Subject: Two-station soldering robot for our rental fleet

We rent production equipment to small electronics assemblers and repair it ourselves. Many of them still solder connectors and wires by hand. We need a benchtop soldering robot with two heads and two work stations, so that one operator can load one side while the other side solders. We would take about 100 a year. It should be a middle-priced machine.

Fixtures are up to 140 mm deep and 170 mm wide, weigh up to 5 kg with the work, and screw down to M4 threads on a 40 mm grid. The iron must reach every point of them, at joints 10 to 70 mm above the table, with 15 mm of lift over the highest. Its approach must turn through at least 270 degrees. A head carries up to 2 kg of tooling. A 300 mm move may take one second, and the tip must return to a taught point within 0.1 mm. While a fixture is changed, the hot tip stays at least 150 mm away from it.

Solder wire is 0.6 to 1.2 mm. The machine must clean its own tips, and must notice when wire runs out or jams.

It has to carry our 200 W soldering stations: 115 mm wide, 190 deep, 288 high, 4.5 kg, with M4 threads in their sides. Their irons have a round 16 mm handle. Customers have 230 V, 1,200 W for the machine, and air at 5 bar. With its leads it must fit a bench 1,500 by 900 mm, under a shelf at 1,000 mm, and weigh no more than 100 kg.

Either side must run with the other switched off. Either emergency stop (ISO 13850) must cut motion and heat on both sides, and no head may sink.

Our fitters work at the customer's bench with hand tools. They must be able to change an iron, or a whole head, without opening the base.

You build metal machines in small batches. Mould tools won't pay at this number, and fitters' hours are short.

**Design reasoning**

**Keeping hands away from hot tips**

I start with the loading position, because it decides the layout. The fixture must be 150 mm from a hot tip while it is changed, and the two sides work out of step. A beam that travels front to back over fixed tables would serve one head, but two heads on it would share its motion. Two complete robots side by side would be independent, but would need four columns, two beams and two bases. So each table travels front to back on its own axis, and both heads run left and right along one fixed beam.

The table is 160 mm deep and 190 wide, with sixteen M4 threads on the 40 mm grid. It travels 370 mm. Parked, its rear edge is 181 mm in front of the tip. At the far end its front edge is 19 mm behind the tip, so the whole table passes under. Each head travels 325 mm, from a tip cleaner at the outer side to beyond the table's inner edge.

The soldering stations don't go on the deck. Outside a table there is 170 mm, and a 115 mm station beside an 86 mm cleaner plate needs 201; in front of the cleaner it would stand beside the parked table, in the operator's way. They hang on brackets outside the columns, which makes the machine 1,256 mm wide.

**Long axes**

A 10 mm lead screw would have to turn at 3,000 rpm for 500 mm/s, where a stepper has little torque left. A 20-tooth pulley on a 3 mm pitch belt moves 60 mm a turn and needs only 500 rpm. The price is a full step of 0.3 mm, so the 0.1 mm target rests on microstepping.

I estimate 1.3 kg for a moving table and 7 kg for a head. Reaching 500 mm/s in 0.1 s then takes (1.3 + 5) × 5 = 32 N for the table and (7 + 2) × 5 = 45 N for the head. A 57 mm stepper running at 0.8 N m gives 0.8 / 0.00955 = 84 N. All four axes share the same motor, motor plate, belt clamp and idler, which keeps the repair stock small.

Each slide has four blocks on two 15 mm rails. With 50 N on a far corner of the table, 100 mm along and 95 mm across from the saddle's middle, the nearest block carries 50 × (1/4 + 100/92 + 95/120) = 106 N.

The beam is a hollow aluminium box, 100 mm high, with the motors and leads inside. Both heads with their tools at mid-span bend it by 180 × 950³ / (48 × 69,000 × 2.6 million) = 0.018 mm.

**Lift, turn and wire**

Putting the turning motor on the lifted slide would add its weight and a moving lead. Instead the shaft slides through a ball-spline nut that a fixed motor turns by belt. A ball screw of 10 mm lead lifts the shaft through 100 mm. Its motor, at 0.25 N m, gives 0.25 × 2π / 0.010 = 157 N before losses, against 3.3 × 9.81 = 32 N for the tooling and the parts that rise with it. Such a screw runs back under load, so the motor has a power-off brake: 0.5 N m holds 314 N. The screw's thrust goes into a pair of 698 bearings.

For turning, the same motor size through 3:1 gives 0.75 N m. Two kilograms at 100 mm radius, brought to 300 degrees/s in 0.2 s, need 0.02 × 26 = 0.52 N m. The spline nut's sleeve runs in two 6806 bearings preloaded by a wave spring.

The iron hangs from a slotted arc centred on the tip, so a new tilt leaves the tip in place. It rides on a 9 mm rail and gives 5 mm on landing, against a spring of about 3 N at rest and 6.5 N at full give. The wire needle rides with it and stays aimed.

The feeder pinches the wire between two knurled wheels of 8 mm radius. The motor's 0.25 N m is enough for 31 N, so the wheels' grip sets the limit. A ring sensor notices the end of the wire. The outlet guide is a sprung lever that trips a switch when the wire jams.

For the tips, a rotating brush wears and needs a motor. Air is already on the bench, so the tip dips into a box and a jet blows it clean. The dross tray draws out to the rear.

**What a hundred a year allows**

Extrusion dies pay where one section replaces much milling. A solid 100 × 80 bar for the beam would weigh 20.5 kg; the profile weighs about 5.5. Columns, table beds and their covers are also 6063 profiles, with screw ports in the columns and covers. Rail seats are then milled, because an extruded face isn't straight enough.

Slides, bearing blocks and most clamps are milled from 6061. Head covers, console and cleaners are laser-cut and folded steel, with bend reliefs where folds meet. The electrics sit on a galvanised pan, which needs no coat and earths well. Round pieces are sawn or turned from bar. Rails, screws, splines, motors, pulleys and controls are bought.

**Leads, assembly and repair**

Each side has its own 24 V, 350 W supply, controller and five drivers. Leads climb inside the columns, run through the beam and reach each head by a cable chain. The iron's lead plugs in behind the head; its extension to the station stays in the machine. Air passes one filter and regulator, then a valve at each cleaner.

Both stops lie in series on a safety relay with its own supply. It drops two contactors, one for the drives and one for the stations, so the brakes fall in and the irons cool.

The frame is dowelled and bolted first. Console, pan and rear panel follow, then the gantry. The deck comes with both table axes built on it and closes the base; cleaners, stations and heads go on last. For work in the base, tables and cleaners come off, then six screws free the deck, which lifts and comes out to the front. A head cover comes off alone with six screws. Under it, four screws and two dowels hold the head to its carriage.

**Against the brief**

- **Fixture and reach:** met for each head alone. Tips work 1 to 101 mm above the table, against 10 to 85 needed.
- **Independent stations:** missed in one strip. Buffers keep the carriages apart, so with one tip at its table's inner edge the other stays 45 mm from its own. This stays open: the buyer must say whether programs may stagger those joints; if not, the tables must move further apart.
- **Turning approach:** met for a head over its table, 300 degrees. With both heads near the middle their hanging leads can touch, which is to be tested. Near the left cleaner the controller must limit it, because the arc would meet the column.
- **Loads:** the drives move 5 kg and 2 kg by the sums above. How far a 2 kg tool beside the shaft's axis bends the head is to be tested.
- **300 mm in one second:** met by calculation, 0.7 s.
- **Return within 0.1 mm:** to be tested. The motors have no encoders, so lost steps show only at the next homing.
- **Distance from the hot tip:** met, 181 mm.
- **Wire, jams and cleaning:** provided for; the jam lever's trip force and the jet are to be tested with every wire size.
- **Stations and irons:** met, by side brackets and a 16 mm clamp. A station's 44 N at 96 mm twists its 118 by 3 mm bracket to 3 × 4,200 / (118 × 3²) = 12 N/mm², and the steel yields in shear at about 135.
- **Bench and shelf:** met, 1,256 mm wide, about 755 deep with the leads at the rear, 842 high. That leaves 145 mm for plugs at the front.
- **Mass:** to be tested on the scales; the estimate is 88 kg.
- **Power:** to be measured. Rated outputs add up to 1,115 W, which leaves 85 W for losses. Even at 90% efficiency those would be 124 W, so full output misses the limit. The motors' real draw must be added up before release, and the drivers' current capped if it doesn't fit.
- **Air at 5 bar:** the jet is laid out for it; its flow is to be tested.
- **One side off, and the stops:** met by the circuit, with the idle head left over its cleaner; ISO 13850 is to be tested. Drives and stations each hang on one contactor, which could weld shut, so the performance level must be worked out first and a second contactor put in series if it falls short.
- **No sinking head:** at rest met, 314 N of brake against 32 N. The drop while the brake closes isn't shown and must be calculated from its closing time.
- **Changing an iron or head:** met, by plugs and screws at the head.
- **Tooling and labour:** no mould tools. Price and fitting hours are not costed, and picking bearing shims by measurement will take some.

Only covers, wipers and bearing shields keep flux out, so the rails need regular cleaning.

design.py (build123d, millimetres) builds the pieces and their assembly, and ends with product, the parts list, where each made piece names the folder of its shop programs. Its other words: bodies: what moves as one, the first standing still; joins: how the copies of a body hold; joints: a tree, each at 0 in the pose drawn; stops: copies that meet at the end of a range; loops: pins that close a linkage; couples: gears, screws, belts and cables; followers: pushed along until they touch; springs: their two ends; cables: drawn only; order: each copy with the way it comes from, and how far; show: about six seconds of the product at work; carries: the load of its use; yearly: how many are made in a year; spec: the ratings, loads, sizes and flows of such a product; drives: what moves each axis; tools: tool points with their payload. Part 1 of 5:

FILE: design.py
"""Dual-head, two-station benchtop soldering robot: two sets of X, Y, Z, R and wire feed in one body."""
import math
from contextlib import contextmanager

from build123d import *


def grid(us, vs):
    return [(u, v) for u in us for v in vs]


def both(half, middle=0):
    return (middle - half, middle + half)


def polar(radius, degrees):
    return (radius * math.cos(math.radians(degrees)), radius * math.sin(math.radians(degrees)))


TOP, BOTTOM, RIGHT, LEFT, BACK, FRONT = (0, 0, 1), (0, 0, -1), (1, 0, 0), (-1, 0, 0), (0, 1, 0), (0, -1, 0)

# Threads and fits
PITCH = {2: 0.4, 3: 0.5, 4: 0.7, 5: 0.8, 6: 1, 8: 1.25}
CLEAR = {2: 2.4, 3: 3.4, 4: 4.5, 5: 5.5, 6: 6.6, 8: 9}
HEAD_BORE = {3: 6.5, 4: 8, 5: 10, 6: 11, 8: 14}
CLINCH = {3: (4.2, 6.3, 1.5), 4: (5.4, 7.9, 2)}  # self-clinching nuts: hole, body, height
PRESS, SLIP, DOWEL_DEPTH = {4: 3.98, 6: 5.98}, {4: 4.02, 6: 6.02}, 7.5  # reamed holes for ISO 2338 dowels, and the depth of blind ones
DOWEL_SLOT = (6, 4.05)  # the second of two dowels that stand far apart goes into a slot that points at the first
LEAD_IN = 0.5
SHEET = 1.5

# Base
BASE_HALF, BASE_REAR, BASE_Z, BASE_H = 475, 300, 20, 120
DECK_Z = BASE_Z + BASE_H
SIDE_T, DECK_SEAM = 16, 1.5
DECK_T, FLOOR_T, FRONT_LIP, REAR_LIP = 6, 2, 12, 24  # the front lip stays under the rockers' terminals
PAN_Z = BASE_Z
INNER_HALF, SIDE_X = BASE_HALF - SIDE_T, BASE_HALF - SIDE_T / 2
BAR_W, BAR_H, BAR_YS, BAR_BOLTS = 15, 40, (-195, 0, 255), (10, 30)
BAR_Z = DECK_Z - DECK_T - BAR_H
PAN_SCREW_YS, FOOT_YS = (-282, -100, 100, 282), both(250)
REAR_SCREW_ZS, LIP_SCREWS = (25, 100), grid((-300, 0, 300), [14])
CONSOLE_RUN, CONSOLE_DROP, FASCIA_Y = 50, 40, -35
CONSOLE_SLOPE = math.degrees(math.atan2(CONSOLE_DROP, CONSOLE_RUN))
CONSOLE_LINE = [(-1.25, BASE_H - 1), (-CONSOLE_RUN, BASE_H - CONSOLE_DROP), (-CONSOLE_RUN, 60), (FASCIA_Y, 45), (FASCIA_Y, 0), (-0.5, 0)]
CHEEK_SCREWS = grid([18], (25, 55))
BUTTON_XS, STOP_X, ROCKER_XS, SOCKET_X, FASCIA_Z = (165, 215, 265, 315, 415), 365, (375, 295), 78, 26
BUTTON_D, STOP_D, ROCKER_CUT, SOCKET_SCREWS = 19, 22, (28, 22), both(12.5)  # panel cut-outs; DE-9 screws stand 25 apart
SOCKET_BODY, SOCKET_CUT = (19.3, 10.7), (20.5, 11.4)  # IEC 60807-3, shell size E

# Electrics, on the floor pan under the deck
REAR_Z, FAN_X, FAN_SCREWS, PLUG_XS, INLET_SCREWS = 68, 90, grid(both(35.75), both(35.75)), (380, 420), both(20)
SUPPLY_AT, SUPPLY_SCREWS = (335, 165), grid(both(25), both(75))
DRIVER_ATS, DRIVER_SCREWS = [(250, -15), (375, -15), (375, -110), (375, -205), (250, -205)], grid(both(56), [0])  # Y, X, Z, R, feed
OUTLET_X, OUTLET_CUT, REAR_EARTH, CHEEK_EARTH = 170, (32.5, 24.8), (-34, 100), (18, 40)
CONTROL_AT, CONTROL_SCREWS = (105, -190), grid(both(75), both(45))
BOARD_AT, BOARD_SIZE, BOARD_T, BOARD_SCREWS, BOARD_POST = (105, -60), (100, 70), 1.6, grid(both(45), both(30)), 10
BOARD_PLUGS = {"supply": (-32, 29), "x home": (-18, 29), "y home": (-4, 29), "head": (22, 29), "valve": (-30, -29), "controller": (10, -29)}
DIN_Y, DIN_L, DIN_SCREWS, WAY_PITCH, EARTH_AT, JUNCTION_AT = 100, 320, (-130, 0, 130), 7, (30, 215), (424, 110)
DIN_SIZES = {"Fuse block": (36, 70, 60), "Safety relay": (22.5, 125, 93), "Safety supply": (18, 90, 62), "Contactor": (36, 85, 68),
             "Terminal block": (36, 50, 45), "Earth block": (36, 50, 45)}  # width, depth, height with the rail
DIN_MODULES = {"fuses 1": ("Fuse block", -138), "relay": ("Safety relay", -105), "safety supply": ("Safety supply", -80), "drives": ("Contactor", -45),
               "heaters": ("Contactor", 0), "mains": ("Terminal block", 45), "earth": ("Earth block", 90), "fuses 2": ("Fuse block", 138)}

# Belt axes X and Y: x along the travel, z out of the rail seats
GUIDES = {  # rail width, height, hole pitch, seat of the screw; block width, length, underside, top, holes along, across, thread depth
    15: (15, 10, 40, 5.5, 32, 42, 4, 16, 20, 25, 4),
    12: (12, 8, 25, 3.5, 27, 45, 3, 13, 20, 20, 3.5),
    9: (9, 6.5, 20, 3, 20, 29, 2, 10, 10, 15, 3)}
RAIL_YS, BLOCK_XS, BLOCK_TOP = both(30), both(23), GUIDES[15][7]
BLOCK_SCREWS = [(x + u, y + v) for x, y in grid(BLOCK_XS, RAIL_YS) for u, v in grid(both(GUIDES[15][8] / 2), both(GUIDES[15][9] / 2))]
BLOCK_SCREW_Z = BLOCK_TOP + 4.5
DATUM_H, RAIL_PAD, RAIL_SEAT = 1.5, 41, (-37.5, 38.5)  # both seats are milled into extruded pads; the first rail lies against the edge that is left
TROUGH_HALF, TROUGH_Z, GROOVE_HALF, GROOVE_Z = 21, -2, 13.8, 19
BELT_PITCH, PULLEY_TEETH, BELT_W, BELT_BACK, CORD_LINE = 3, 20, 15, 1.25, 0.38
PULLEY_R = round(PULLEY_TEETH * BELT_PITCH / math.tau - CORD_LINE, 2)
PULLEY_HOLE = 30
IDLER_SEAT_Z, IDLER_FOOT_D = -4, 14
CLAMP_X, CLAMP_L, CLAMP_ROOF, CLAMP_SEAT = 12, 22, BELT_W + 0.5, GROOVE_Z + 5
CLAMP_SCREWS, WEDGE_SCREW = grid(both(7), [-3]), [(0, 5)]
WEDGE_H, WEDGE_ANGLE, WEDGE_GROOVE, WEDGE_GROOVE_XS = 13.5, 10, (2, 1.25), [BELT_PITCH * k for k in range(-3, 4)]
FLAG_X, FLAG_H, FLAG_SCREWS = -16, 13.5, grid(both(5), [-7])  # the blade passes 1.5 over the sensor's screws
SENSOR_X, SENSOR_SCREWS, SENSOR_LEAD = -16, grid(both(9.5), [0]), (28, -16)
NEMA23, NEMA17 = grid(both(23.57), both(23.57)), grid(both(15.5), both(15.5))
HEAD_MOTOR_L, FEED_MOTOR_L = 48, 34
MOTOR_PLATE_T, TENSION_SCREWS = 6, grid([41], both(17))
BUMPER_L = 10

# Y units
Y_UNIT_X, Y_UNIT_Y, Y_LENGTH, Y_HALF, Y_TOP, BED_T = 192.5, -40, 510, 58, 30, 4
Y_RAIL, Y_RAIL_SCREWS, BED_DOWELS = 470, grid(range(-220, 221, 40), RAIL_YS), grid(both(200), [-48])
Y_IDLER, Y_MOTOR, Y_PARK, Y_RANGE = -227, 225, -175, (-10, 360)  # the whole table passes under the tip
END_T, END_BUMPER_Z, END_PLATE_T = 15, 22, 2
END_SCREWS, COVER_PORTS = grid(both(43.5), [6]), grid(both(53.5), [25.5])
SADDLE_L, SADDLE_TOP, SADDLE_SCREWS = 90, 34, grid(both(20), both(64))
TABLE_SIZE, TABLE_T, TABLE_X, TABLE_GRID = (160, 190), 8, 20, (-60, -20, 20, 60)
DECK_SCREW_XS, DECK_DOWEL_XS = both(Y_UNIT_X + 78), both(Y_UNIT_X)  # sunk just outside the beds

# Gantry
COLUMN_W, COLUMN_D, COLUMN_H, COLUMN_Y, COLUMN_WALL, CAP_T = 35, 110, 614, 195, 4, 2
COLUMN_X = BASE_HALF + COLUMN_W / 2
COLUMN_BOLTS, COLUMN_PORTS, DUCT_Z, DUCT_D = grid(both(35), (25, 95)), grid([0], both(22)), 60, 28
BEAM_Y, BEAM_Z, BEAM_HALF, BEAM_DEPTH, BEAM_WEB, BEAM_WALL = 170, 586, 50, 80, 10, 4
BEAM_PORTS, BEAM_DUCTS = grid(both(41.5), (-15, -71)), grid([7], both(37))
COLUMN_DOWELS, BEAM_DOWELS = grid([0], (12, 108)), grid(both(32), [-5])
IRON_ENTRY, IRON_DUCT = (0, 250), (31, 37)
FILTER_OUT, FILTER_Z, FILTER_HALF, FILTER_SCREWS, FILTER_BRACKET_T = 85, 56, 18, grid(both(9), [0]), 3
AIR_LINE_Z, TUBE_CLIP_XS = 112, (-400, -25, 350)  # along the rear panel
BEAM_COVER_H, BEAM_COVER_T, BEAM_COVER_SCREWS = 84, 3, grid(both(500), both(15))
X_RAIL, X_RAIL_SCREWS = 900, grid(range(-440, 441, 40), RAIL_YS)
X_PARK, X_MOTOR, X_IDLER, X_RANGE = -390, -440, -28, (-5, 320)
STOP_XS, STOP_T, STOP_SCREWS, STOP_BUMPER_Z = (-465, 0, 465), 20, grid([0], both(10)), 22
LID_X, LID_SCREWS = 424, grid(both(44), both(33.5))
CARRIAGE_L, CARRIAGE_TOP, HEAD_DOWELS = 100, 38, [(53, -48), (-53, 48)]
HEAD_SCREWS = [(-53, -48), (44, -48), (53, 48), (-44, 48)]  # a key reaches these past the R drive, so a head comes off whole
HEADS_MEET, BUFFER_AT = 540, [(RAIL_YS[1], STOP_BUMPER_Z)]  # at this x1 + x2 the carriages' buffers touch, 14 before the right feeder would meet the left cover
BUFFER_L = -2 * X_PARK - HEADS_MEET - CARRIAGE_L - BUMPER_L

# Cable chains
CHAIN_X, CHAIN_Y, CHAIN_PITCH, CHAIN_BEND, CHAIN_FOOT = 80, 205, 30, 36, 11
CHAIN_LINKS, CHAIN_LOWER, CHAIN_STILL = 19, 12, 5  # the loop lies behind the head
CHAIN_Z, CHAIN_SCREWS, CHAIN_DUCT_X, CHAIN_DUCT_D = BEAM_Z + BEAM_HALF + CHAIN_FOOT, grid([CHAIN_PITCH / 2], both(11)), 52, 30

# Heads: the origin is on the shaft, on top of the head's floor
SHAFT_Y, HEAD_Z, HEAD_MID = 66, 524, 24
COVER_W, COVER_T, COVER_FRONT, COVER_CHAMFER, COVER_ZS, HOOD_Y, HOOD_Z = 120, 1.2, -44, 12, (-8, 318), 162, 244
BACK_Y, BACK_T, BACK_H, HEAD_FLOOR_T = 56, 10, 260, 10
BACK_HALF, BACK_REAR = COVER_W / 2 - COVER_T, BACK_Y + BACK_T
COVER_SCREWS = {RIGHT: grid([BACK_Y + BACK_T / 2], (87, 170, 250)), LEFT: grid([BACK_Y + BACK_T / 2], (24, 87, 136))}
PAD_X, PAD_ZS, PAD_RAMP, PAD_SCREWS = HEAD_MID - COVER_W / 2 - 0.5, (162, 236), 6, grid([BACK_Y + BACK_T / 2], (171, 227))  # the feeder's pad stands through the cover
HEAD_FLOOR_SCREWS, HEAD_FLOOR_DOWELS = grid((-5, HEAD_MID, 53), [BACK_Y + BACK_T / 2]), grid((-16, 62), [BACK_Y + BACK_T / 2])
SHAFT_D, SHAFT_END, Z_RANGE, R_RANGE = 15, -84, (-70, 30), (-150, 150)
# Z and R drives
SCREW_AT, SCREW_LEAD, NUT_SCREWS = (46, 28), 10, grid(both(16), [0])
Z_RAIL_Y = BACK_Y + 1  # the floor of the groove whose left edge sets the rail
SLIDER_Z, SEAT_T, SLIDER_BACK, SLIDER_LEFT = 120, 16, Z_RAIL_Y - GUIDES[12][7], -26
SLIDER_WEB, SLIDER_BEVEL, SLIDER_RECESS_Y, SLIDER_RECESS = 15, 2.5, 23, 2  # the bevel passes the Z sensor; the recess clears the R sensor when the bumper gives
PAIR_W, PAIR_SHIM, PAIR_NIP = 6, 0.25, 0.05  # the upper outer ring stands proud of its seat, so that the retainer clamps both
PAIR_TOP = SEAT_T + PAIR_NIP
PAIR_Z = PAIR_TOP - 2 * PAIR_W - PAIR_SHIM
Z_BLOCK, Z_RAIL, Z_RAIL_MID, Z_RAIL_SCREWS = 32, 150, 131, (*both(12.5), *both(37.5), *both(62.5))
Z_BLOCK_SCREWS = grid(both(10), both(10, Z_BLOCK))
THRUST_Z, SHELF_Z, SHELF_T, SHELF_SCREWS, SHELF_DOWELS = SLIDER_Z + Z_RANGE[1] + SEAT_T + BUMPER_L, 228, 10, both(8), both(17)
RETAINER_T, RETAINER_SCREWS, TOP_BUMPER = 2, grid(both(14), [0]), (-23, 2)
Z_SENSOR, Z_FLAG_SCREWS, BRAKE_SCREWS = SLIDER_Z + Z_RANGE[1] + 2, grid((31, 38), [SEAT_T / 2]), [(-15.5, -15.5), (15.5, 15.5)]
R_MOTOR_AT, R_TEETH, R_PULLEY_Z, R_PLATE_T = (56, -10), 60, 22, 4
R_PULLEY_R = round(R_TEETH * BELT_PITCH / math.tau - CORD_LINE, 2)
POST_H, R_POSTS, BUMPER_POST = 40, [(40, -36), (58, -36), (75, 17)], (-21, 37)
R_PILOT, R_SINK, R_BEARING_W, R_GAP, R_TOP = 48, 4, 7, 8, 41
R_PILOT_ROOM = 0.3  # under the housing's pilot, so that only its flange seats
R_SPRING_H, R_FLAT, SPLINE_KEY, SPLINE_KEY_X, SPLINE_KEY_Z = 3, 14, (20, 3.5), 9.5, 21  # the size 15 nut's key: 20 long, 3.5 square, in its middle
SLEEVE_KEYWAY, R_FLAT_Z = SPLINE_KEY_X + SPLINE_KEY[1] + 0.1, R_TOP - 8
R_SCREWS, R_FLAG_SCREWS, R_SENSOR_POST = [polar(29, a) for a in (45, 135, 225, 315)], [polar(18.5, a) for a in (45, 225)], 18
R_STOP_SCREWS, R_DOG_Z, LOCK_NUT_H, COUPLING_Z = grid(both(3.5), [-37.5]), R_TOP - 4, 6.5, 26.5
JUNCTION_Z, JUNCTION_SCREWS, JUNCTION_SOCKETS, LEAD_HOLES = 150, grid([0], both(24)), grid((-18, -6, 6, 18), both(13)), [(-18, 128), (74, 128)]
IRON_SOCKET_AT, IRON_SOCKET_Y, SOCKET_BRACKET_T, SOCKET_BRACKET_SCREWS, PLUG_L = (-8, 194), 23, 2, grid([-14], both(8)), 40
HANGER_X, HANGER_SCREWS = 25, grid(both(6), [244])

# Feeders: the origin is where the wheels meet, on the face of the body
FEEDER_AT, FEEDER_T, WIRE_Y, WHEEL_R, WHEEL_W = (-106, -12, 114), 8, -12, 8, 7.8
FEEDER_POSTS, FEEDER_PLATE_Y, FEEDER_PLATE_T = grid((-26, 24), [41]), FEEDER_T + POST_H, 5
FEEDER_SCREWS, FEEDER_BRACKET_T, SPINDLE_AT, SPINDLE_L = grid((-29, 19), (67, 93)), 3, (-5, 143), 100
LEVER_PIVOT, LEVER_T, SPRING_AT, SPRING_XS = (11.5, 36), 7.8, (-4.5, 10), (14, 25)
SPRING_BLOCK_X, SPRING_BLOCK_SCREWS, GUIDE_Z, GUIDE_H, GUIDE_SCREWS = 27, grid([0], both(7)), 27, 14, grid([0], both(3.7))
WIRE_BRACKET_Z, WIRE_BRACKET_SCREWS, WIRE_SENSOR_SCREWS, JAM_AT = 60, grid([-2], (14, 34)), grid(both(4), [12]), (11.5, -20)
JAM_SCREWS, JAM_PLUNGER_Z, JAM_TRAVEL = grid([2], both(4.75)), 2.75, 1.6  # subminiature microswitch
JAM_PIVOT, JAM_ZS, JAM_ARM_ZS, JAM_REST, JAM_SWING = (-28, -30), (-34.5, -13.5), (-25, -15.5), (-13, -12.75), 5.8
JAM_SPRING_AT, JAM_SPRING_ZS, JAM_SEAT_Z, JAM_SEAT_H, JAM_SEAT_SCREWS = (-14.5, -4), (-30, -18), -32, 7, grid(both(5.5), [0])

# Iron mounts: the origin is the tip
TIP_Z, IRON_TILT, NEEDLE_TILT, IRON_D, IRON_GIVE = 257, 26, 42, 16, 5
SHAFT_CLAMP_Z, SHAFT_CLAMP_H, MOUNT_HALF, PINCH_X, SLIT = 185, 15, 12, 12.5, 1.5
DROP_XS, DROP_Z, DROP_SCREWS = (-28, -18), 135, grid(both(6), [SHAFT_CLAMP_H / 2])
ARC_R, ARC_W, ARC_T, ARC_SPAN, ARC_SLOT, ARC_TICKS = 150, 28, 6, (-45, 31), (-40, 12), range(-40, 16, 5)
ARC_SCREWS, ARM_SCREWS, ARM_STOPS = [polar(ARC_R, a) for a in both(2.5, 90)], grid(both(5.5), [ARC_R]), grid(both(7), [91.5])
ARM_X, ARM_T, IRON_RAIL, IRON_RAIL_Z, IRON_BLOCK_Z = DROP_XS[0] - ARC_T, 6, 40, 115, 109.5
HOLDER_X, HOLDER_T, HOLDER_ZS, HOLDER_SCREWS = ARM_X + GUIDES[9][7], 7.5, (86, 100, 124), grid(both(7.5), both(5, IRON_BLOCK_Z))
IRON_SPRING_X, IRON_SPRING_ZS, SPRING_PIN_SEAT = -20, (121, 143), 2.48
ROD_D, ROD_L, ROD_GAP, ROD_Z = 6, 70, 8, 65
NEEDLE_POST_X, NEEDLE_ARM_T, NEEDLE_ARM_ZS = -23, 4, (116, 125)

# Tip cleaners and soldering stations
CLEANER_Y, CLEANER_HALF, CLEANER_D, CLEANER_H, CLEANER_MOUTH = -8, 24, 138, 90, 16
CLEANER_PLATE_X, CLEANER_PLATE_T, CLEANER_FOOT_XS, CLEANER_FOOT_YS = 424, 5, (0, 22), (-6, CLEANER_D + 6)
CLEANER_PLATE_SCREWS = grid([24], both(60))
HOOD_LAP, HOOD_SCREW_YS, JET_Z, JET_X, JET_SCREW_XS, VALVE_AT, VALVE_BOX_W = 15, (20, 118), 51, 12, both(4.5), (105, 62), 26
JET_PIPE, JET_PORT, JET_TILT = -8, 11, 25  # the pipe passes beside the needle
TUBE_WAY, TRAY_Z, TRAY_SILL = (-12, 16), 23.5, 3.5  # the air tube runs under a shelf; on that the tray stands behind a sill
TRAY_XS, TRAY_YS, TRAY_H, TRAY_BACK_H, TRAY_TAB = (-22, 20.5), (3.5, CLEANER_D - 2), 28, 59, 17
STATION_W, STATION_D, STATION_H, STATION_ZS, STATION_BRACKET_T = 115, 190, 288, (157, 145), 3
STATION_FEET = grid(both(48), (11, STATION_D - 11))
STATION_X = BASE_HALF + COLUMN_W + STATION_BRACKET_T + STATION_W / 2
STATION_BRACKET_Z, STATION_BRACKET_SCREWS = 361, grid(both(32), both(49))
STATION_SCREWS = grid((95, 122), both(40))
STATION_DISPLAY, STATION_KEYS, STATION_ROCKER = (0, 224), grid((-20, 0, 20), [184]), (31, 105)

# Turned pieces, as (radius, height) round the section
IDLER_SPACER = [(2.6, 0), (3.4, 0), (3.4, 4), (2.6, 4)]
IDLER_FOOT = [(2.6, 0), (IDLER_FOOT_D / 2, 0), (IDLER_FOOT_D / 2, 2), (3.4, 2), (3.4, 3), (2.6, 3)]
BUFFER_ROD = [(0, 0), (4.5, 0), (5, 0.5), (5, BUFFER_L - 0.5), (4.5, BUFFER_L), (0, BUFFER_L)]
THRUST_SPACER = [(4.05, 0), (5.5, 0), (5.5, 3), (4.05, 3)]
R_INNER_SPACER = [(15.05, 0), (17, 0), (17, R_GAP), (15.05, R_GAP)]
R_HOUSING = [(21.5, -4), (23.48, -4), (23.98, -3.5), (23.98, 0), (33, 0), (33, 6), (25, 6), (25, 19.5), (24.5, 20), (19.5, 20), (19.5, 18), (21, 18), (21, -3.5)]
R_SLEEVE = [(8.5, -7), (17, -7), (17, -4), (15, -4), (15, 40.5), (14.5, R_TOP), (12, R_TOP), (11.5, 40.5), (11.5, 1), (8.5, 1)]
POST = [(0, 0), (4, 0), (4.5, 0.5), (4.5, POST_H - 0.5), (4, POST_H), (0, POST_H)]
PINCH_WHEEL = [(2.5, 0), (7.7, 0), (WHEEL_R, 0.3), (WHEEL_R, WHEEL_W - 0.3), (7.7, WHEEL_W), (2.5, WHEEL_W)]
FEED_WHEEL = [(2.5, -7), (6.5, -7), (7, -6.5), (7, 0), *PINCH_WHEEL[1:]]
INLET_TUBE = [(2, -13), (3.5, -13), (4, -12.5), (4, 0), (2.5, 0), (2.5, 18), (1.5, 21), (1, 21), (1, -1), (2, -1)]
SPINDLE = [(0, 0), (4.5, 0), (5, 0.5), (5, SPINDLE_L - 1), (4, SPINDLE_L), (0, SPINDLE_L)]
NEEDLE_POST = [(0, 0), (5.5, 0), (6, -0.5), (6, -30), (5, -31), (3, -31), (3, -58.5), (2.5, -59), (0, -59)]
NEEDLE_STEM = [(0, -24), (2.5, -24), (3, -23.5), (3, -9), (5, -9), (5, 6.5), (4.5, 7), (0, 7)]

# ---------------------------------------------------------------- features

FACING = {TOP: Rot(0, 0, 0), BOTTOM: Rot(180, 0, 0), RIGHT: Rot(0, 90, 0), LEFT: Rot(0, -90, 0), BACK: Rot(-90, 0, 0), FRONT: Rot(90, 0, 0)}
CUT = Mode.SUBTRACT
UNDER, OVER = (Align.CENTER, Align.CENTER, Align.MAX), (Align.CENTER, Align.CENTER, Align.MIN)
CENTRE = [(0, 0)]


def moved(points, du, dv=0):
    return [(u + du, v + dv) for u, v in points]


def spots(side, level, points):
    """Places on the face that looks to `side`; a point gives the two other coordinates in the order x, y, z."""
    return [Pos((level, u, v) if side[0] else (u, level, v) if side[1] else (u, v, level)) * FACING[side] for u, v in points]


def outline(corners):
    """A sketch through corners (u, v) or (u, v, radius)."""
    points = [c[:2] for c in corners]
    area = sum(a[0] * b[1] - a[1] * b[0] for a, b in zip(points, points[1:] + points[:1]))
    with BuildSketch() as sketch:
        Polygon(*(points if area > 0 else points[::-1]), align=None)
        for u, v, radius in (c for c in corners if len(c) == 3 and c[2]):
            fillet(sketch.vertices().sort_by_distance((u, v, 0))[0], radius)
    return sketch.sketch


def oblong(us, vs, radius=0):
    return [(us[0], vs[0], radius), (us[1], vs[0], radius), (us[1], vs[1], radius), (us[0], vs[1], radius)]


def symmetric(half):
    return [*half, *[(-c[0], *c[1:]) for c in reversed(half)]]


def folded(line, t):
    """The section of a sheet that lies to the left of `line`, bent at an inside radius of one thickness."""
    ways = [math.atan2(b[1] - a[1], b[0] - a[0]) for a, b in zip(line, line[1:])]
    near, far = [], []
    for (u, v), before, after in zip(line, ways[:1] + ways, ways + ways[-1:]):
        turn = (after - before + math.pi) % math.tau - math.pi
        reach, normal = t / math.cos(turn / 2), before + turn / 2 + math.pi / 2
        radii = (0, 0) if abs(turn) < 1e-9 else (2 * t, t) if turn > 0 else (t, 2 * t)
        near.append((u, v, radii[0]))
        far.append((u + reach * math.cos(normal), v + reach * math.sin(normal), radii[1]))
    return near + far[::-1]


def prism(axis, section, span, mode=Mode.ADD):
    """Extrudes a sketch, or a list of corners, along X, Y or Z."""
    plane, way = {"X": (Plane.YZ, RIGHT), "Y": (Plane.XZ, BACK), "Z": (Plane.XY, TOP)}[axis]
    sketch = outline(section) if isinstance(section, list) else section
    extrude(Pos(Vector(way) * min(span)) * (plane * sketch), amount=abs(span[1] - span[0]), dir=way, mode=mode)


def block(xs, ys, zs, mode=Mode.ADD):
    with Locations((min(xs), min(ys), min(zs))):
        Box(*(abs(b - a) for a, b in (xs, ys, zs)), align=Align.MIN, mode=mode)


def turned(profile):
    revolve(Plane.XZ * outline(profile), Axis.Z)


def boss(side, level, points, d, height):
    with Locations(*spots(side, level, points)):
        Cylinder(d / 2, height, align=OVER)


def hexagon(flats, zs, mode=Mode.ADD):
    prism("Z", [polar(flats / math.sqrt(3), 60 * k) for k in range(6)], zs, mode)


def holes(side, level, points, d, depth):
    with Locations(*spots(side, level, points)):
        Cylinder(d / 2, depth, align=UNDER, mode=CUT)


def tapped(side, level, points, m, depth, blind=False):
    holes(side, level, points, m, depth)
    if blind:
        holes(side, level, points, m - PITCH[m], depth + 2 * PITCH[m])


def counterbored(side, level, points, m, depth, sink):
    holes(side, level, points, CLEAR[m], depth)
    holes(side, level, points, HEAD_BORE[m], sink)


def seats(side, level, points, d, depth, lead_in=LEAD_IN):
    """Bores with a chamfered mouth."""
    holes(side, level, points, d, depth)
    with Locations(*spots(side, level, points)):
        Cone(d / 2, d / 2 + lead_in, lead_in, align=UNDER, mode=CUT)


def slots(axis, points, length, width, span, angle=0):
    with BuildSketch() as sketch:
        with Locations(*points):
            SlotOverall(length, width, rotation=angle)
    prism(axis, sketch.sketch, span, CUT)


def screw_port(at, m, wall, mouth):
    """In a sketch: an extruded port at the tap's core size, open toward `mouth` degrees."""
    core = m - PITCH[m]
    with Locations(at):
        Circle(core / 2 + wall)
        Circle(core / 2, mode=CUT)
        Rectangle(core / 2 + wall + 0.1, core / 2, rotation=mouth, align=(Align.MIN, Align.CENTER), mode=CUT)


def on_y_units(points):
    """Points of a Y unit as they lie on the deck, for both units."""
    return [(s * Y_UNIT_X - across, Y_UNIT_Y + along) for s in (-1, 1) for along, across in points]


def pairs(points, x, y):
    """Points of a unit in the base, for both stations."""
    return moved(points, -x, y) + moved(points, x, y)


def on_console(x):
    return Pos(x, -CONSOLE_RUN / 2, BASE_H - CONSOLE_DROP / 2) * Rot(CONSOLE_SLOPE, 0, 0)


def chain_bends(travel):
    """The bend at each pin of a cable chain when its head has come `travel` inward."""
    start = CHAIN_LOWER - travel / (2 * CHAIN_PITCH)
    return [CHAIN_BEND * max(0, min(1, k + 1 - start, start + 180 / CHAIN_BEND - k)) for k in range(CHAIN_LINKS)]


CHAIN_RISE = sum(polar(CHAIN_PITCH, a)[1] for a in range(0, 180, CHAIN_BEND))
HANGER_Z = CHAIN_Z + CHAIN_RISE + CHAIN_FOOT - HEAD_Z
Y_SENSOR, X_SENSOR = Y_PARK + Y_RANGE[0] + SENSOR_X, X_PARK + X_RANGE[0] + SENSOR_X
PAN_NUTS = {3: pairs(JUNCTION_SCREWS, *JUNCTION_AT), 4: [p for at in DRIVER_ATS for p in pairs(DRIVER_SCREWS, *at)] + pairs(CONTROL_SCREWS, *CONTROL_AT) + grid(DIN_SCREWS, [DIN_Y])}
END_BLOCK_SCREWS = grid(both(Y_LENGTH / 2 - END_T / 2), RAIL_YS)

# ---------------------------------------------------------------- base


def make_side_plate(side):
    with BuildPart() as part:
        block((-SIDE_T, 0), both(BASE_REAR), (0, BASE_H))
        counterbored(RIGHT, 0, moved(grid(BAR_YS, BAR_BOLTS), 0, BAR_Z - BASE_Z), 6, SIDE_T, 7)
        tapped(RIGHT, 0, moved(COLUMN_BOLTS, COLUMN_Y), 8, SIDE_T)
        holes(RIGHT, 0, moved(COLUMN_DOWELS, COLUMN_Y), PRESS[6], SIDE_T)
        holes(RIGHT, 0, [(BAR_YS[-1], BAR_Z - BASE_Z + BAR_H / 2)], PRESS[4], SIDE_T)
        holes(RIGHT, 0, [(COLUMN_Y, DUCT_Z)], DUCT_D, SIDE_T)  # cable way into the column
        counterbored(RIGHT, 0, moved(CHEEK_SCREWS, -BASE_REAR), 4, SIDE_T, 4.5)
        tapped(BACK, BASE_REAR, grid([-SIDE_T / 2], REAR_SCREW_ZS), 4, 9, blind=True)
        tapped(BOTTOM, 0, grid([-SIDE_T / 2], PAN_SCREW_YS), 4, 9, blind=True)
        tapped(BOTTOM, 0, grid([-SIDE_T / 2], FOOT_YS), 8, 16, blind=True)
        if side < 0:
            mirror(about=Plane.YZ, mode=Mode.REPLACE)
    return part.part


def make_left_side_plate():
    return make_side_plate(-1)


def make_right_side_plate():
    return make_side_plate(1)


def make_cross_bar():
    with BuildPart() as part:
        block(both(INNER_HALF), both(BAR_W / 2), (0, BAR_H))
        for side in (LEFT, RIGHT):
            tapped(side, side[0] * INNER_HALF, grid([0], BAR_BOLTS), 6, 14, blind=True)
            holes(side, side[0] * INNER_HALF, [(0, BAR_H / 2)], SLIP[4], DOWEL_DEPTH)
        holes(TOP, BAR_H, grid(DECK_DOWEL_XS, [0]), PRESS[4], DOWEL_DEPTH)  # the rear bar is the datum of both gantry and deck
        tapped(TOP, BAR_H, grid(DECK_SCREW_XS, [0]), 5, 12, blind=True)
        tapped(BACK, BAR_W / 2, [(0, BAR_H / 2)], 4, 10, blind=True)  # the frame's earth, used on the rear bar
    return part.part


def make_deck():
    with BuildPart() as part:
        block(both(INNER_HALF - DECK_SEAM), both(BASE_REAR), (-DECK_T, 0))
        seats(TOP, 0, grid(DECK_SCREW_XS, BAR_YS), CLEAR[5], DECK_T, lead_in=3)
        tapped(TOP, 0, on_y_units(Y_RAIL_SCREWS + moved(SENSOR_SCREWS, Y_SENSOR)), 3, DECK_T)
        tapped(TOP, 0, on_y_units(END_BLOCK_SCREWS), 4, DECK_T)
        tapped(TOP, 0, on_y_units([(Y_IDLER, 0), *[(Y_MOTOR - u, v) for u, v in TENSION_SCREWS]]), 5, DECK_T)
        tapped(TOP, 0, [(s * (CLEANER_PLATE_X + u), CLEANER_Y + CLEANER_D / 2 + v) for s in (-1, 1) for u, v in CLEANER_PLATE_SCREWS], 4, DECK_T)
        holes(TOP, 0, grid(DECK_DOWEL_XS[:1], BAR_YS[-1:]), SLIP[4], DECK_T)
        slots("Z", grid(DECK_DOWEL_XS[1:], BAR_YS[-1:]), *DOWEL_SLOT, (-DECK_T, 0))
        holes(TOP, 0, on_y_units(BED_DOWELS), PRESS[4], DECK_T)
        holes(TOP, 0, on_y_units([(Y_MOTOR, 0)]), PULLEY_HOLE, DECK_T)
        holes(TOP, 0, on_y_units(moved([SENSOR_LEAD], Y_SENSOR)), 7, DECK_T)
    return part.part


def make_floor_pan():
    with BuildPart() as part:
        prism("X", folded([(-BASE_REAR, FRONT_LIP), (-BASE_REAR, -FLOOR_T), (BASE_REAR, -FLOOR_T), (BASE_REAR, REAR_LIP)], FLOOR_T), both(INNER_HALF - 19))
        prism("Z", oblong(both(BASE_HALF), both(BASE_REAR - 6), 5), (-FLOOR_T, 0))
        holes(TOP, 0, grid(both(SIDE_X), PAN_SCREW_YS), CLEAR[4], FLOOR_T)
        holes(TOP, 0, grid(both(SIDE_X), FOOT_YS), CLEAR[8], FLOOR_T)
        holes(TOP, 0, pairs(SUPPLY_SCREWS, *SUPPLY_AT), CLEAR[4], FLOOR_T)
        holes(TOP, 0, pairs(BOARD_SCREWS, *BOARD_AT), CLINCH[3][0], FLOOR_T)
        for m, points in PAN_NUTS.items():
            holes(TOP, 0, points, CLINCH[m][0], FLOOR_T)
        holes(TOP, 0, [EARTH_AT], 4, FLOOR_T)
        holes(BACK, BASE_REAR, LIP_SCREWS, CLINCH[4][0], FLOOR_T)
    return part.part


def make_rear_panel():
    span = (0, SHEET)
    with BuildPart() as part:
        prism("Y", oblong(both(BASE_HALF), (0, BASE_H), 2), span)
        holes(BACK, SHEET, grid(both(SIDE_X), REAR_SCREW_ZS) + LIP_SCREWS, CLEAR[4], SHEET)
        for s in (-1, 1):
            holes(BACK, SHEET, moved(FAN_SCREWS, s * FAN_X, REAR_Z), CLEAR[4], SHEET)
            slots("Y", [(s * FAN_X + u, REAR_Z) for u in range(-28, 29, 8)], 62, 5, span, 90)
            slots("Y", [(s * u, REAR_Z) for u in range(220, 341, 10)], 62, 5, span, 90)
            holes(BACK, SHEET, [(s * x, REAR_Z) for x in PLUG_XS], 16.3, SHEET)
            block(both(OUTLET_CUT[0] / 2, s * OUTLET_X), span, both(OUTLET_CUT[1] / 2, REAR_Z), CUT)  # IEC 60320 outlet F, snap-in
        prism("Y", oblong(both(14), both(24, REAR_Z), 1), span, CUT)  # IEC 60320 C14 inlet with fuse drawer
        holes(BACK, SHEET, grid(INLET_SCREWS, [REAR_Z]), CLINCH[3][0], SHEET)
        holes(BACK, SHEET, [REAR_EARTH], 4, SHEET)
    return part.part


def make_console():
    fascia = (FASCIA_Y, FASCIA_Y + SHEET)
    with BuildPart() as part:
        prism("X", folded(CONSOLE_LINE, SHEET), both(BASE_HALF))
        for s in (-1, 1):
            with Locations(*[on_console(s * x) for x in BUTTON_XS]):
                Hole(BUTTON_D / 2 + 0.15, 2 * SHEET)
            with Locations(on_console(s * STOP_X)):
                Hole(STOP_D / 2 + 0.15, 2 * SHEET)
            for x in ROCKER_XS:
                block(both(ROCKER_CUT[0] / 2, s * x), fascia, both(ROCKER_CUT[1] / 2, FASCIA_Z), CUT)
            prism("Y", oblong(both(SOCKET_CUT[0] / 2, s * SOCKET_X), both(SOCKET_CUT[1] / 2, FASCIA_Z), 1), fascia, CUT)
            slots("Y", [(s * SOCKET_X, FASCIA_Z)], 2 * SOCKET_SCREWS[1] + 3.2, 3.2, fascia)
    return part.part


def make_cheek(side):
    inside = folded(CONSOLE_LINE, SHEET)[len(CONSOLE_LINE):]
    with BuildPart() as part:
        prism("X", inside, (-SHEET, 0))
        block((-SHEET, 0), (-6.5, 0), (10, 70), CUT)  # bend reliefs
        prism("Z", folded([(0, -6.5), (0, -SHEET), (-SIDE_T, -SHEET), (-SIDE_T, 28)], SHEET), (12, 68))  # tab inside the side plate
        holes(RIGHT, -SIDE_T, CHEEK_SCREWS, CLINCH[4][0], SHEET)
        holes(RIGHT, -SIDE_T, [CHEEK_EARTH], 4, SHEET)
        if side < 0:
            mirror(about=Plane.YZ, mode=Mode.REPLACE)
    return part.part


def make_left_cheek():
    return make_cheek(-1)


def make_right_cheek():
    return make_cheek(1)


def make_io_board():
    with BuildPart() as part:
        with BuildSketch():
            Rectangle(*BOARD_SIZE)
        extrude(amount=BOARD_T)
        holes(TOP, BOARD_T, BOARD_SCREWS, 3.2, BOARD_T)
    return part.part


# ---------------------------------------------------------------- belt axes


def make_motor_plate():  # NEMA 23 face
    with BuildPart() as part:
        prism("Z", oblong((-31, 52), both(30), 3), (-MOTOR_PLATE_T, 0))
        seats(BOTTOM, -MOTOR_PLATE_T, CENTRE, 38.2, MOTOR_PLATE_T)
        tapped(TOP, 0, NEMA23, 5, MOTOR_PLATE_T)
        slots("Z", TENSION_SCREWS, 11.5, CLEAR[5], (-MOTOR_PLATE_T, 0))
    return part.part


def wedge_back(z):
    return (z * math.tan(math.radians(WEDGE_ANGLE)), z)


def make_belt_clamp():
    wall = PULLEY_R + BELT_BACK
    with BuildPart() as part:
        block(both(CLAMP_L / 2), (-7, 13.5), (0, GROOVE_Z))
        prism("X", [wedge_back(0), (wall + LEAD_IN, 0), (wall, LEAD_IN), (wall, CLAMP_ROOF), wedge_back(CLAMP_ROOF)], both(CLAMP_L / 2), CUT)
        tapped(TOP, GROOVE_Z, CLAMP_SCREWS, 4, 9, blind=True)
        holes(TOP, GROOVE_Z, WEDGE_SCREW, 3.8, GROOVE_Z - CLAMP_ROOF)
    return part.part


def make_belt_wedge():
    """A screw from above draws it up the clamp's slope, which presses its HTD 3M grooves on to seven teeth of the belt."""
    width, depth = WEDGE_GROOVE
    with BuildPart() as part:
        prism("X", [wedge_back(0), (PULLEY_R - LEAD_IN, 0), (PULLEY_R, LEAD_IN), (PULLEY_R, WEDGE_H), wedge_back(WEDGE_H)], both(CLAMP_L / 2))
        slots("Z", grid(WEDGE_GROOVE_XS, [PULLEY_R]), 2 * depth, width, (0, WEDGE_H), 90)
        tapped(TOP, WEDGE_H, WEDGE_SCREW, 3, WEDGE_H)
    return part.part


def make_home_flag():
    with BuildPart() as part:
        prism("X", folded([(0.5, -FLAG_H), (0.5, 0), (-12, 0)], 1), both(10))
        holes(TOP, 0, FLAG_SCREWS, CLEAR[3], 1)
    return part.part


def make_turned(profile):
    with BuildPart() as part:
        turned(profile)
    return part.part


def make_idler_spacer():
    return make_turned(IDLER_SPACER)


def make_idler_foot():
    return make_turned(IDLER_FOOT)


def rail_pad():
    """Half the section of a rail bed as extruded, from the outer edge of a pad in to the trough."""
    return [(RAIL_PAD, 0, 0.5), (RAIL_PAD, DATUM_H, 0.5), (TROUGH_HALF, DATUM_H, 0.5), (TROUGH_HALF, TROUGH_Z, 0.5)]


def slide_holes(top):
    """What saddle and carriage share: holes for four guide blocks, the belt clamp and the flag."""
    counterbored(TOP, top, BLOCK_SCREWS, 3, top - BLOCK_TOP, top - BLOCK_SCREW_Z)
    holes(TOP, top, moved(CLAMP_SCREWS, CLAMP_X), CLEAR[4], top - GROOVE_Z)
    holes(TOP, top, moved(WEDGE_SCREW, CLAMP_X), HEAD_BORE[3], top - GROOVE_Z)
    tapped(TOP, top, moved(FLAG_SCREWS, FLAG_X), 3, top - GROOVE_Z)


def y_bed_section():
    return outline(symmetric([(Y_HALF, -BED_T, 0.5), (Y_HALF, 6, 1), (Y_HALF - 3, 6, 1), (Y_HALF - 3, 0, 1), *rail_pad()]))


def make_y_bed():
    with BuildPart() as part:
        prism("X", y_bed_section(), both(Y_LENGTH / 2))
        block(both(Y_LENGTH / 2), RAIL_SEAT, (0, DATUM_H), CUT)
        for s in (-1, 1):  # seats of the end blocks
            block((s * Y_RAIL / 2, s * Y_LENGTH / 2), both(RAIL_PAD + 1), (0, DATUM_H), CUT)
        holes(TOP, 0, BED_DOWELS[:1], SLIP[4], BED_T)
        slots("Z", BED_DOWELS[1:], *DOWEL_SLOT, (-BED_T, 0))
        holes(TOP, 0, Y_RAIL_SCREWS + moved(SENSOR_SCREWS, Y_SENSOR), CLEAR[3], BED_T)
        holes(TOP, 0, END_BLOCK_SCREWS, CLEAR[4], BED_T)
        holes(TOP, 0, [(Y_IDLER, 0)], IDLER_FOOT_D + 0.5, BED_T)
        holes(TOP, 0, [(Y_MOTOR, 0)], PULLEY_HOLE, BED_T)
        holes(TOP, 0, moved([SENSOR_LEAD], Y_SENSOR), 7.5, BED_T)  # the deck's grommet stands in it
    return part.part


def y_cover_section():
    with BuildSketch() as sketch:
        add(outline(symmetric([(Y_HALF, Y_TOP, 3), (Y_HALF, 15, 0.5), (Y_HALF - 2.5, 15, 0.5), (Y_HALF - 2.5, Y_TOP - 2.5)])))
        for u, v in COVER_PORTS:
            screw_port((u, v), 3, 2.25, 225 if u > 0 else 315)
    return sketch.sketch


def make_y_cover():
    with BuildPart() as part:
        prism("X", y_cover_section(), both(Y_LENGTH / 2))
        for side in (LEFT, RIGHT):
            tapped(side, side[0] * Y_LENGTH / 2, COVER_PORTS, 3, 8)
    return part.part


def make_y_end_block():
    with BuildPart() as part:
        block((-END_T, 0), both(48), (0, 27))
        counterbored(TOP, 27, grid([-END_T / 2], RAIL_YS), 4, 27, 11.5)
        tapped(RIGHT, 0, END_SCREWS + [(0, END_BUMPER_Z)], 4, END_T)
    return part.part


def make_y_end_plate():
    with BuildPart() as part:
        prism("X", symmetric([(Y_HALF, -BED_T + 0.5, 1), (Y_HALF, Y_TOP, 3)]), (0, END_PLATE_T))
        holes(LEFT, 0, END_SCREWS, CLEAR[4], END_PLATE_T)
        holes(LEFT, 0, COVER_PORTS, CLEAR[3], END_PLATE_T)
    return part.part


def make_saddle():
    half = [(GROOVE_HALF, GROOVE_Z), (GROOVE_HALF, BLOCK_TOP), (47, BLOCK_TOP), (47, 7), (60, 7), (60, 1), (68, 1), (68, SADDLE_TOP), (60, SADDLE_TOP),
            (60, 14), (53, 14), (53, 21), (48, 21), (48, CLAMP_SEAT)]
    with BuildPart() as part:
        prism("X", symmetric(half), both(SADDLE_L / 2))
        slide_holes(CLAMP_SEAT)
        tapped(TOP, SADDLE_TOP, SADDLE_SCREWS, 4, 10, blind=True)
    return part.part


def make_table():
    with BuildPart() as part:
        with BuildSketch():
            RectangleRounded(*TABLE_SIZE, 2)
        extrude(amount=TABLE_T)
        tapped(TOP, TABLE_T, grid(TABLE_GRID, TABLE_GRID), 4, TABLE_T)  # fixture grid: M4 at 40
        counterbored(TOP, TABLE_T, moved(SADDLE_SCREWS, -TABLE_X), 4, TABLE_T, 4.5)
    return part.part


# ---------------------------------------------------------------- gantry


def column_section():
    with BuildSketch() as sketch:
        RectangleRounded(COLUMN_W, COLUMN_D, 1.5)
        RectangleRounded(COLUMN_W - 2 * COLUMN_WALL, COLUMN_D - 2 * COLUMN_WALL, 0.5, mode=CUT)
        with Locations(*COLUMN_PORTS):
            Rectangle(COLUMN_W - 2 * COLUMN_WALL, 3)
        with Locations(*grid(both(COLUMN_W / 2 - COLUMN_WALL - 2), [on_column(BEAM_DOWELS)[0][0] - 0.5])):  # lands for the beam's dowels
            RectangleRounded(6, 7.5, 0.5)
        for u, v in COLUMN_PORTS:
            screw_port((u, v), 4, 2.5, 90 if v > 0 else 270)
        with Locations(*grid(both(COLUMN_W / 2), both(25))):
            Circle(1, mode=CUT)
    return sketch.sketch


def on_column(points):
    """Points of the beam's section, as (y, z) on a column."""
    return [(BEAM_Y - depth - COLUMN_Y, BEAM_Z - BASE_Z + up) for up, depth in points]


def make_column(side):
    half = COLUMN_W / 2
    with BuildPart() as part:
        prism("Z", column_section(), (0, COLUMN_H))
        for points, m in ((COLUMN_BOLTS, 8), (on_column(BEAM_PORTS), 5)):
            holes(LEFT, -half, points, CLEAR[m], COLUMN_WALL)
            holes(RIGHT, half, points, HEAD_BORE[m] - 0.5, COLUMN_WALL)  # the bolts go in through the outer wall
        holes(LEFT, -half, COLUMN_DOWELS, SLIP[6], COLUMN_WALL)
        holes(RIGHT, half, COLUMN_DOWELS, HEAD_BORE[5] - 0.5, COLUMN_WALL)
        holes(LEFT, -half, on_column(BEAM_DOWELS), SLIP[4], DOWEL_DEPTH - 1.5)
        holes(LEFT, -half, [(0, DUCT_Z)], DUCT_D, COLUMN_WALL)
        holes(LEFT, -half, moved(BEAM_DUCTS, 0, BEAM_Z - BASE_Z), 16, COLUMN_WALL)
        tapped(LEFT, -half, moved(STATION_BRACKET_SCREWS, 0, STATION_BRACKET_Z - BASE_Z), 4, COLUMN_WALL)
        tapped(FRONT, -COLUMN_D / 2, [(x - COLUMN_X, BEAM_Z - BASE_Z + z) for x, z in BEAM_COVER_SCREWS if x > 0], 4, COLUMN_WALL)
        holes(BACK, COLUMN_D / 2, [IRON_ENTRY], 12, COLUMN_WALL)  # way in for the iron's extension lead
        holes(LEFT, -half, moved([IRON_DUCT], 0, BEAM_Z - BASE_Z), 12, COLUMN_WALL)
        tapped(TOP, COLUMN_H, COLUMN_PORTS, 4, 9)
        if side < 0:
            tapped(BACK, COLUMN_D / 2, moved(FILTER_SCREWS, 0, FILTER_Z), 4, COLUMN_WALL)
            mirror(about=Plane.YZ, mode=Mode.REPLACE)
    return part.part


def make_left_column():
    return make_column(-1)


def make_right_column():
    return make_column(1)


def make_column_cap():
    with BuildPart() as part:
        with BuildSketch():
            RectangleRounded(COLUMN_W, COLUMN_D, 1.5)
        extrude(amount=CAP_T)
        holes(TOP, CAP_T, COLUMN_PORTS, CLEAR[4], CAP_T)
    return part.part


def beam_section():
    with BuildSketch() as sketch:
        add(outline(symmetric([(BEAM_HALF, -BEAM_DEPTH, 1.5), (BEAM_HALF, 20, 1), (BEAM_HALF - 3, 20, 1), (BEAM_HALF - 3, 0, 1), *rail_pad()])))
        add(outline(oblong(both(BEAM_HALF - BEAM_WALL), (BEAM_WALL - BEAM_DEPTH, -BEAM_WEB), 4)), mode=CUT)
        for u, v in BEAM_PORTS:
            screw_port((u, v), 5, 3.4, math.degrees(math.atan2(-1 if v > -BEAM_DEPTH / 2 else 1, -math.copysign(1, u))))
    return sketch.sketch


def make_beam():
    def ends(points):
        return [(s * u, s * v) for s in (-1, 1) for u, v in points]

    with BuildPart() as part:
        prism("X", beam_section(), both(BASE_HALF))
        block(both(BASE_HALF), RAIL_SEAT, (0, DATUM_H), CUT)
        holes(TOP, 0, ends([(X_IDLER, 0)]), IDLER_FOOT_D + 0.5, -IDLER_SEAT_Z)
        tapped(TOP, 0, X_RAIL_SCREWS + ends(moved(SENSOR_SCREWS, X_SENSOR)), 3, BEAM_WEB)
        tapped(TOP, 0, [p for x in STOP_XS for p in moved(STOP_SCREWS, x)], 4, BEAM_WEB)
        tapped(TOP, 0, ends([(X_IDLER, 0), *moved(TENSION_SCREWS, X_MOTOR)]), 5, BEAM_WEB)
        holes(TOP, 0, ends([(X_MOTOR, 0)]), PULLEY_HOLE, BEAM_WEB)
        holes(TOP, 0, ends(moved([SENSOR_LEAD], X_SENSOR)), 7, BEAM_WEB)
        for s, side in ((-1, LEFT), (1, RIGHT)):
            prism("Z", oblong((s * 384, s * (BASE_HALF + 10)), both(31), 6), (-BEAM_DEPTH, BEAM_WALL - BEAM_DEPTH), CUT)  # motor window
            tapped(BOTTOM, -BEAM_DEPTH, moved(LID_SCREWS, s * LID_X), 3, BEAM_WALL)
            tapped(side, s * BASE_HALF, BEAM_PORTS, 5, 18)
            holes(side, s * BASE_HALF, BEAM_DOWELS, PRESS[4], DOWEL_DEPTH)
            tapped(BACK, BEAM_HALF, [(s * (CHAIN_X + u), BEAM_Y - CHAIN_Y + v) for u, v in CHAIN_SCREWS], 3, BEAM_WALL)
            holes(BACK, BEAM_HALF, [(s * CHAIN_DUCT_X, BEAM_Y - CHAIN_Y)], CHAIN_DUCT_D, BEAM_WALL)
    return part.part

def make_beam_cover():
    with BuildPart() as part:
        prism("X", beam_cover_section(), both(BASE_HALF + COLUMN_W))
        holes(TOP, BEAM_COVER_T, BEAM_COVER_SCREWS, CLEAR[4], BEAM_COVER_T)
    return part.part


def beam_cover_section():
    with BuildSketch() as sketch:
        add(outline(symmetric([(BEAM_COVER_H / 2, 0, 0.5), (BEAM_COVER_H / 2, BEAM_COVER_T, 2)])))
        with Locations(*grid(both(BEAM_COVER_H / 2 - 6), [BEAM_COVER_T])):
            Circle(0.8, mode=CUT)
    return sketch.sketch


def make_motor_lid():
    with BuildPart() as part:
        with BuildSketch():
            RectangleRounded(100, 80, 3)
        extrude(amount=CAP_T)
        holes(TOP, CAP_T, LID_SCREWS, CLEAR[3], CAP_T)
    return part.part


def make_stop_block():
    with BuildPart() as part:
        block(both(STOP_T / 2), both(16), (TROUGH_Z, 27))
        counterbored(TOP, 27, STOP_SCREWS, 4, 29, 9.5)
        tapped(RIGHT, STOP_T / 2, [(0, STOP_BUMPER_Z)], 4, STOP_T)
    return part.part


def make_carriage():
    face, ear = 28, [(38, 30, 0), (CARRIAGE_L / 2, 30, 0), (CARRIAGE_L / 2, 43, 6.5), (58, 43, 0), (58, 53, 0), (38, 53, 0)]
    with BuildPart() as part:
        prism("X", symmetric([(GROOVE_HALF, GROOVE_Z), (GROOVE_HALF, BLOCK_TOP), (46, BLOCK_TOP), (46, 21), (53, 21), (53, face)]), both(CARRIAGE_L / 2))
        for a, b in grid((-1, 1), (-1, 1)):  # ears, with pads that reach round the beam's cover
            prism("Z", [(a * u, b * v, r) for u, v, r in ear], (21, face))
            block((a * 38, a * 58), (b * 43, b * 53), (face, CARRIAGE_TOP))
        slide_holes(face)
        holes(TOP, face, moved(CLAMP_SCREWS, CLAMP_X), HEAD_BORE[4], face - CLAMP_SEAT)
        tapped(TOP, CARRIAGE_TOP, HEAD_SCREWS, 5, 12, blind=True)
        holes(TOP, CARRIAGE_TOP, HEAD_DOWELS, PRESS[4], DOWEL_DEPTH)
        tapped(RIGHT, CARRIAGE_L / 2, BUFFER_AT, 5, 10, blind=True)
    return part.part


def make_buffer_rod():
    with BuildPart() as part:
        turned(BUFFER_ROD)
        tapped(BOTTOM, 0, CENTRE, 5, 10, blind=True)
        tapped(TOP, BUFFER_L, CENTRE, 4, 10, blind=True)
    return part.part


def make_filter_bracket():
    t = FILTER_BRACKET_T
    with BuildPart() as part:
        prism("Y", oblong((-FILTER_OUT - 16, 16), both(12), 3), (0, t))
        holes(BACK, t, FILTER_SCREWS + moved(FILTER_SCREWS, -FILTER_OUT), CLEAR[4], t)
    return part.part


def make_chain_hanger():
    t = 3
    with BuildPart() as part:
        prism("X", folded([(0, 28), (0, 0), (CHAIN_Y - SHAFT_Y - BACK_REAR + 18, 0)], t), both(12))
        holes(BACK, t, moved(HANGER_SCREWS, 0, -HANGER_Z), CLEAR[4], t)
        tapped(TOP, t, [(0, CHAIN_Y - SHAFT_Y - BACK_REAR + v) for _, v in CHAIN_SCREWS], 3, t)
    return part.part


def make_station_bracket():
    t = STATION_BRACKET_T
    with BuildPart() as part:
        prism("Z", folded([(0, -54), (0, 64), (COLUMN_W + t, 64), (COLUMN_W + t, 132)], t), both(59))
        slots("X", STATION_BRACKET_SCREWS, 22, CLEAR[4], (-t, 0))
        slots("X", STATION_SCREWS, 18, CLEAR[4], (COLUMN_W, COLUMN_W + t), 90)
    return part.part


# ---------------------------------------------------------------- head


def make_backplate():
    (left, right), (low, high), shelves = both(BACK_HALF, HEAD_MID), PAD_ZS, (THRUST_Z + SEAT_T / 2, SHELF_Z + SHELF_T / 2)
    rail_half = GUIDES[12][0] / 2
    with BuildPart() as part:
        prism("Y", [(left, 0), (right, 0), (right, BACK_H), (left, BACK_H), (left, high + PAD_RAMP, 7), (PAD_X, high), (PAD_X, low), (left, low - PAD_RAMP, 7)], (0, BACK_T))
        prism("Y", oblong((-rail_half, rail_half + 3), both(Z_RAIL / 2 + 7, Z_RAIL_MID), 6.5), (0, Z_RAIL_Y - BACK_Y), CUT)
        holes(FRONT, 0, moved(HEAD_SCREWS, HEAD_MID, BEAM_Z - HEAD_Z), CLEAR[5], BACK_T)
        holes(FRONT, 0, moved(HEAD_DOWELS, HEAD_MID, BEAM_Z - HEAD_Z), SLIP[4], BACK_T)
        counterbored(BACK, BACK_T, moved(grid(SHELF_SCREWS, shelves), SCREW_AT[0]), 4, BACK_T, 4.5)
        holes(FRONT, 0, moved(grid(SHELF_DOWELS, shelves), SCREW_AT[0]), PRESS[4], BACK_T)
        sensors = [(SLIDER_LEFT - 0.5, Z_SENSOR + u) for u, _ in SENSOR_SCREWS] + moved(SENSOR_SCREWS, 0, R_TOP + 0.5)
        tapped(FRONT, 0, moved(grid([0], Z_RAIL_SCREWS), 0, Z_RAIL_MID) + sensors + moved(JUNCTION_SCREWS, HEAD_MID, JUNCTION_Z), 3, BACK_T)
        tapped(FRONT, 0, [p for x in both(HANGER_X, HEAD_MID) for p in moved(HANGER_SCREWS, x)] + moved(SOCKET_BRACKET_SCREWS, *IRON_SOCKET_AT), 4, BACK_T)
        holes(FRONT, 0, LEAD_HOLES, 10, BACK_T)
        tapped(BOTTOM, 0, moved(HEAD_FLOOR_SCREWS, 0, -BACK_Y), 5, 12, blind=True)
        holes(BOTTOM, 0, moved(HEAD_FLOOR_DOWELS, 0, -BACK_Y), SLIP[4], DOWEL_DEPTH)
        tapped(LEFT, PAD_X, moved(PAD_SCREWS, -BACK_Y), 4, 11, blind=True)
        for side, points in COVER_SCREWS.items():
            tapped(side, HEAD_MID + side[0] * BACK_HALF, moved(points, -BACK_Y), 4, 9, blind=True)
    return part.part


def make_socket_bracket():
    t = SOCKET_BRACKET_T
    with BuildPart() as part:
        prism("Z", folded([(-22, 0), (0, 0), (0, IRON_SOCKET_Y + 14)], t), both(15))
        holes(BACK, t, SOCKET_BRACKET_SCREWS, CLEAR[4], t)
        holes(RIGHT, 0, [(IRON_SOCKET_Y, 0)], 16.3, t)
    return part.part


def make_head_floor():
    half = symmetric([(58, BACK_REAR, 1), (58, -31, 2), (47, -42, 2)])
    with BuildPart() as part:
        prism("Z", [(u + HEAD_MID, v, r) for u, v, r in half], (-HEAD_FLOOR_T, 0))
        seats(TOP, 0, CENTRE, R_PILOT, R_SINK + R_PILOT_ROOM)
        holes(TOP, 0, CENTRE, 42, R_SINK + R_SPRING_H)
        holes(TOP, 0, CENTRE, 35, HEAD_FLOOR_T)
        holes(TOP, 0, HEAD_FLOOR_DOWELS, PRESS[4], HEAD_FLOOR_T)
        holes(TOP, 0, R_SCREWS + R_POSTS + [BUMPER_POST], CLEAR[4], HEAD_FLOOR_T)
        holes(TOP, 0, HEAD_FLOOR_SCREWS, CLEAR[5], HEAD_FLOOR_T)
        holes(TOP, 0, R_STOP_SCREWS, CLEAR[3], HEAD_FLOOR_T)
    return part.part


def head_cover_section():
    half = [(-COVER_W / 2, HOOD_Y), (-COVER_W / 2, COVER_FRONT + COVER_CHAMFER), (COVER_CHAMFER - COVER_W / 2, COVER_FRONT)]
    return folded(symmetric(half), COVER_T)


def make_head_cover():
    with BuildPart() as part:
        prism("Z", head_cover_section(), COVER_ZS)
        prism("X", oblong((BACK_REAR + 1, HOOD_Y + 10), (COVER_ZS[0] - 10, HOOD_Z), 3), both(COVER_W), CUT)
        prism("X", oblong((BACK_Y - 1, HOOD_Y), (PAD_ZS[0] - PAD_RAMP - 2, HOOD_Z), 3), (-COVER_W, 0), CUT)  # round the feeder's pad
        for side, points in COVER_SCREWS.items():
            holes(side, side[0] * COVER_W / 2, points, CLEAR[4], COVER_T)
    return part.part


def make_head_lid():
    inside = head_cover_section()[6:]
    with BuildPart() as part:
        prism("Z", [(u, min(v, HOOD_Y - 10), r) for u, v, r in inside], (-COVER_T, 0))
        prism("X", folded([(HOOD_Y, HOOD_Z - COVER_ZS[1]), (HOOD_Y, 0), (HOOD_Y - 10, 0)], COVER_T), both(BACK_HALF))
    return part.part


def bearing_pair_seat():
    """A seat for two 698 bearings, with the retainer's screws."""
    seats(TOP, SEAT_T, CENTRE, 19, SEAT_T - PAIR_Z)
    holes(TOP, SEAT_T, CENTRE, 16.5, SEAT_T)
    tapped(TOP, SEAT_T, RETAINER_SCREWS, 3, 8, blind=True)
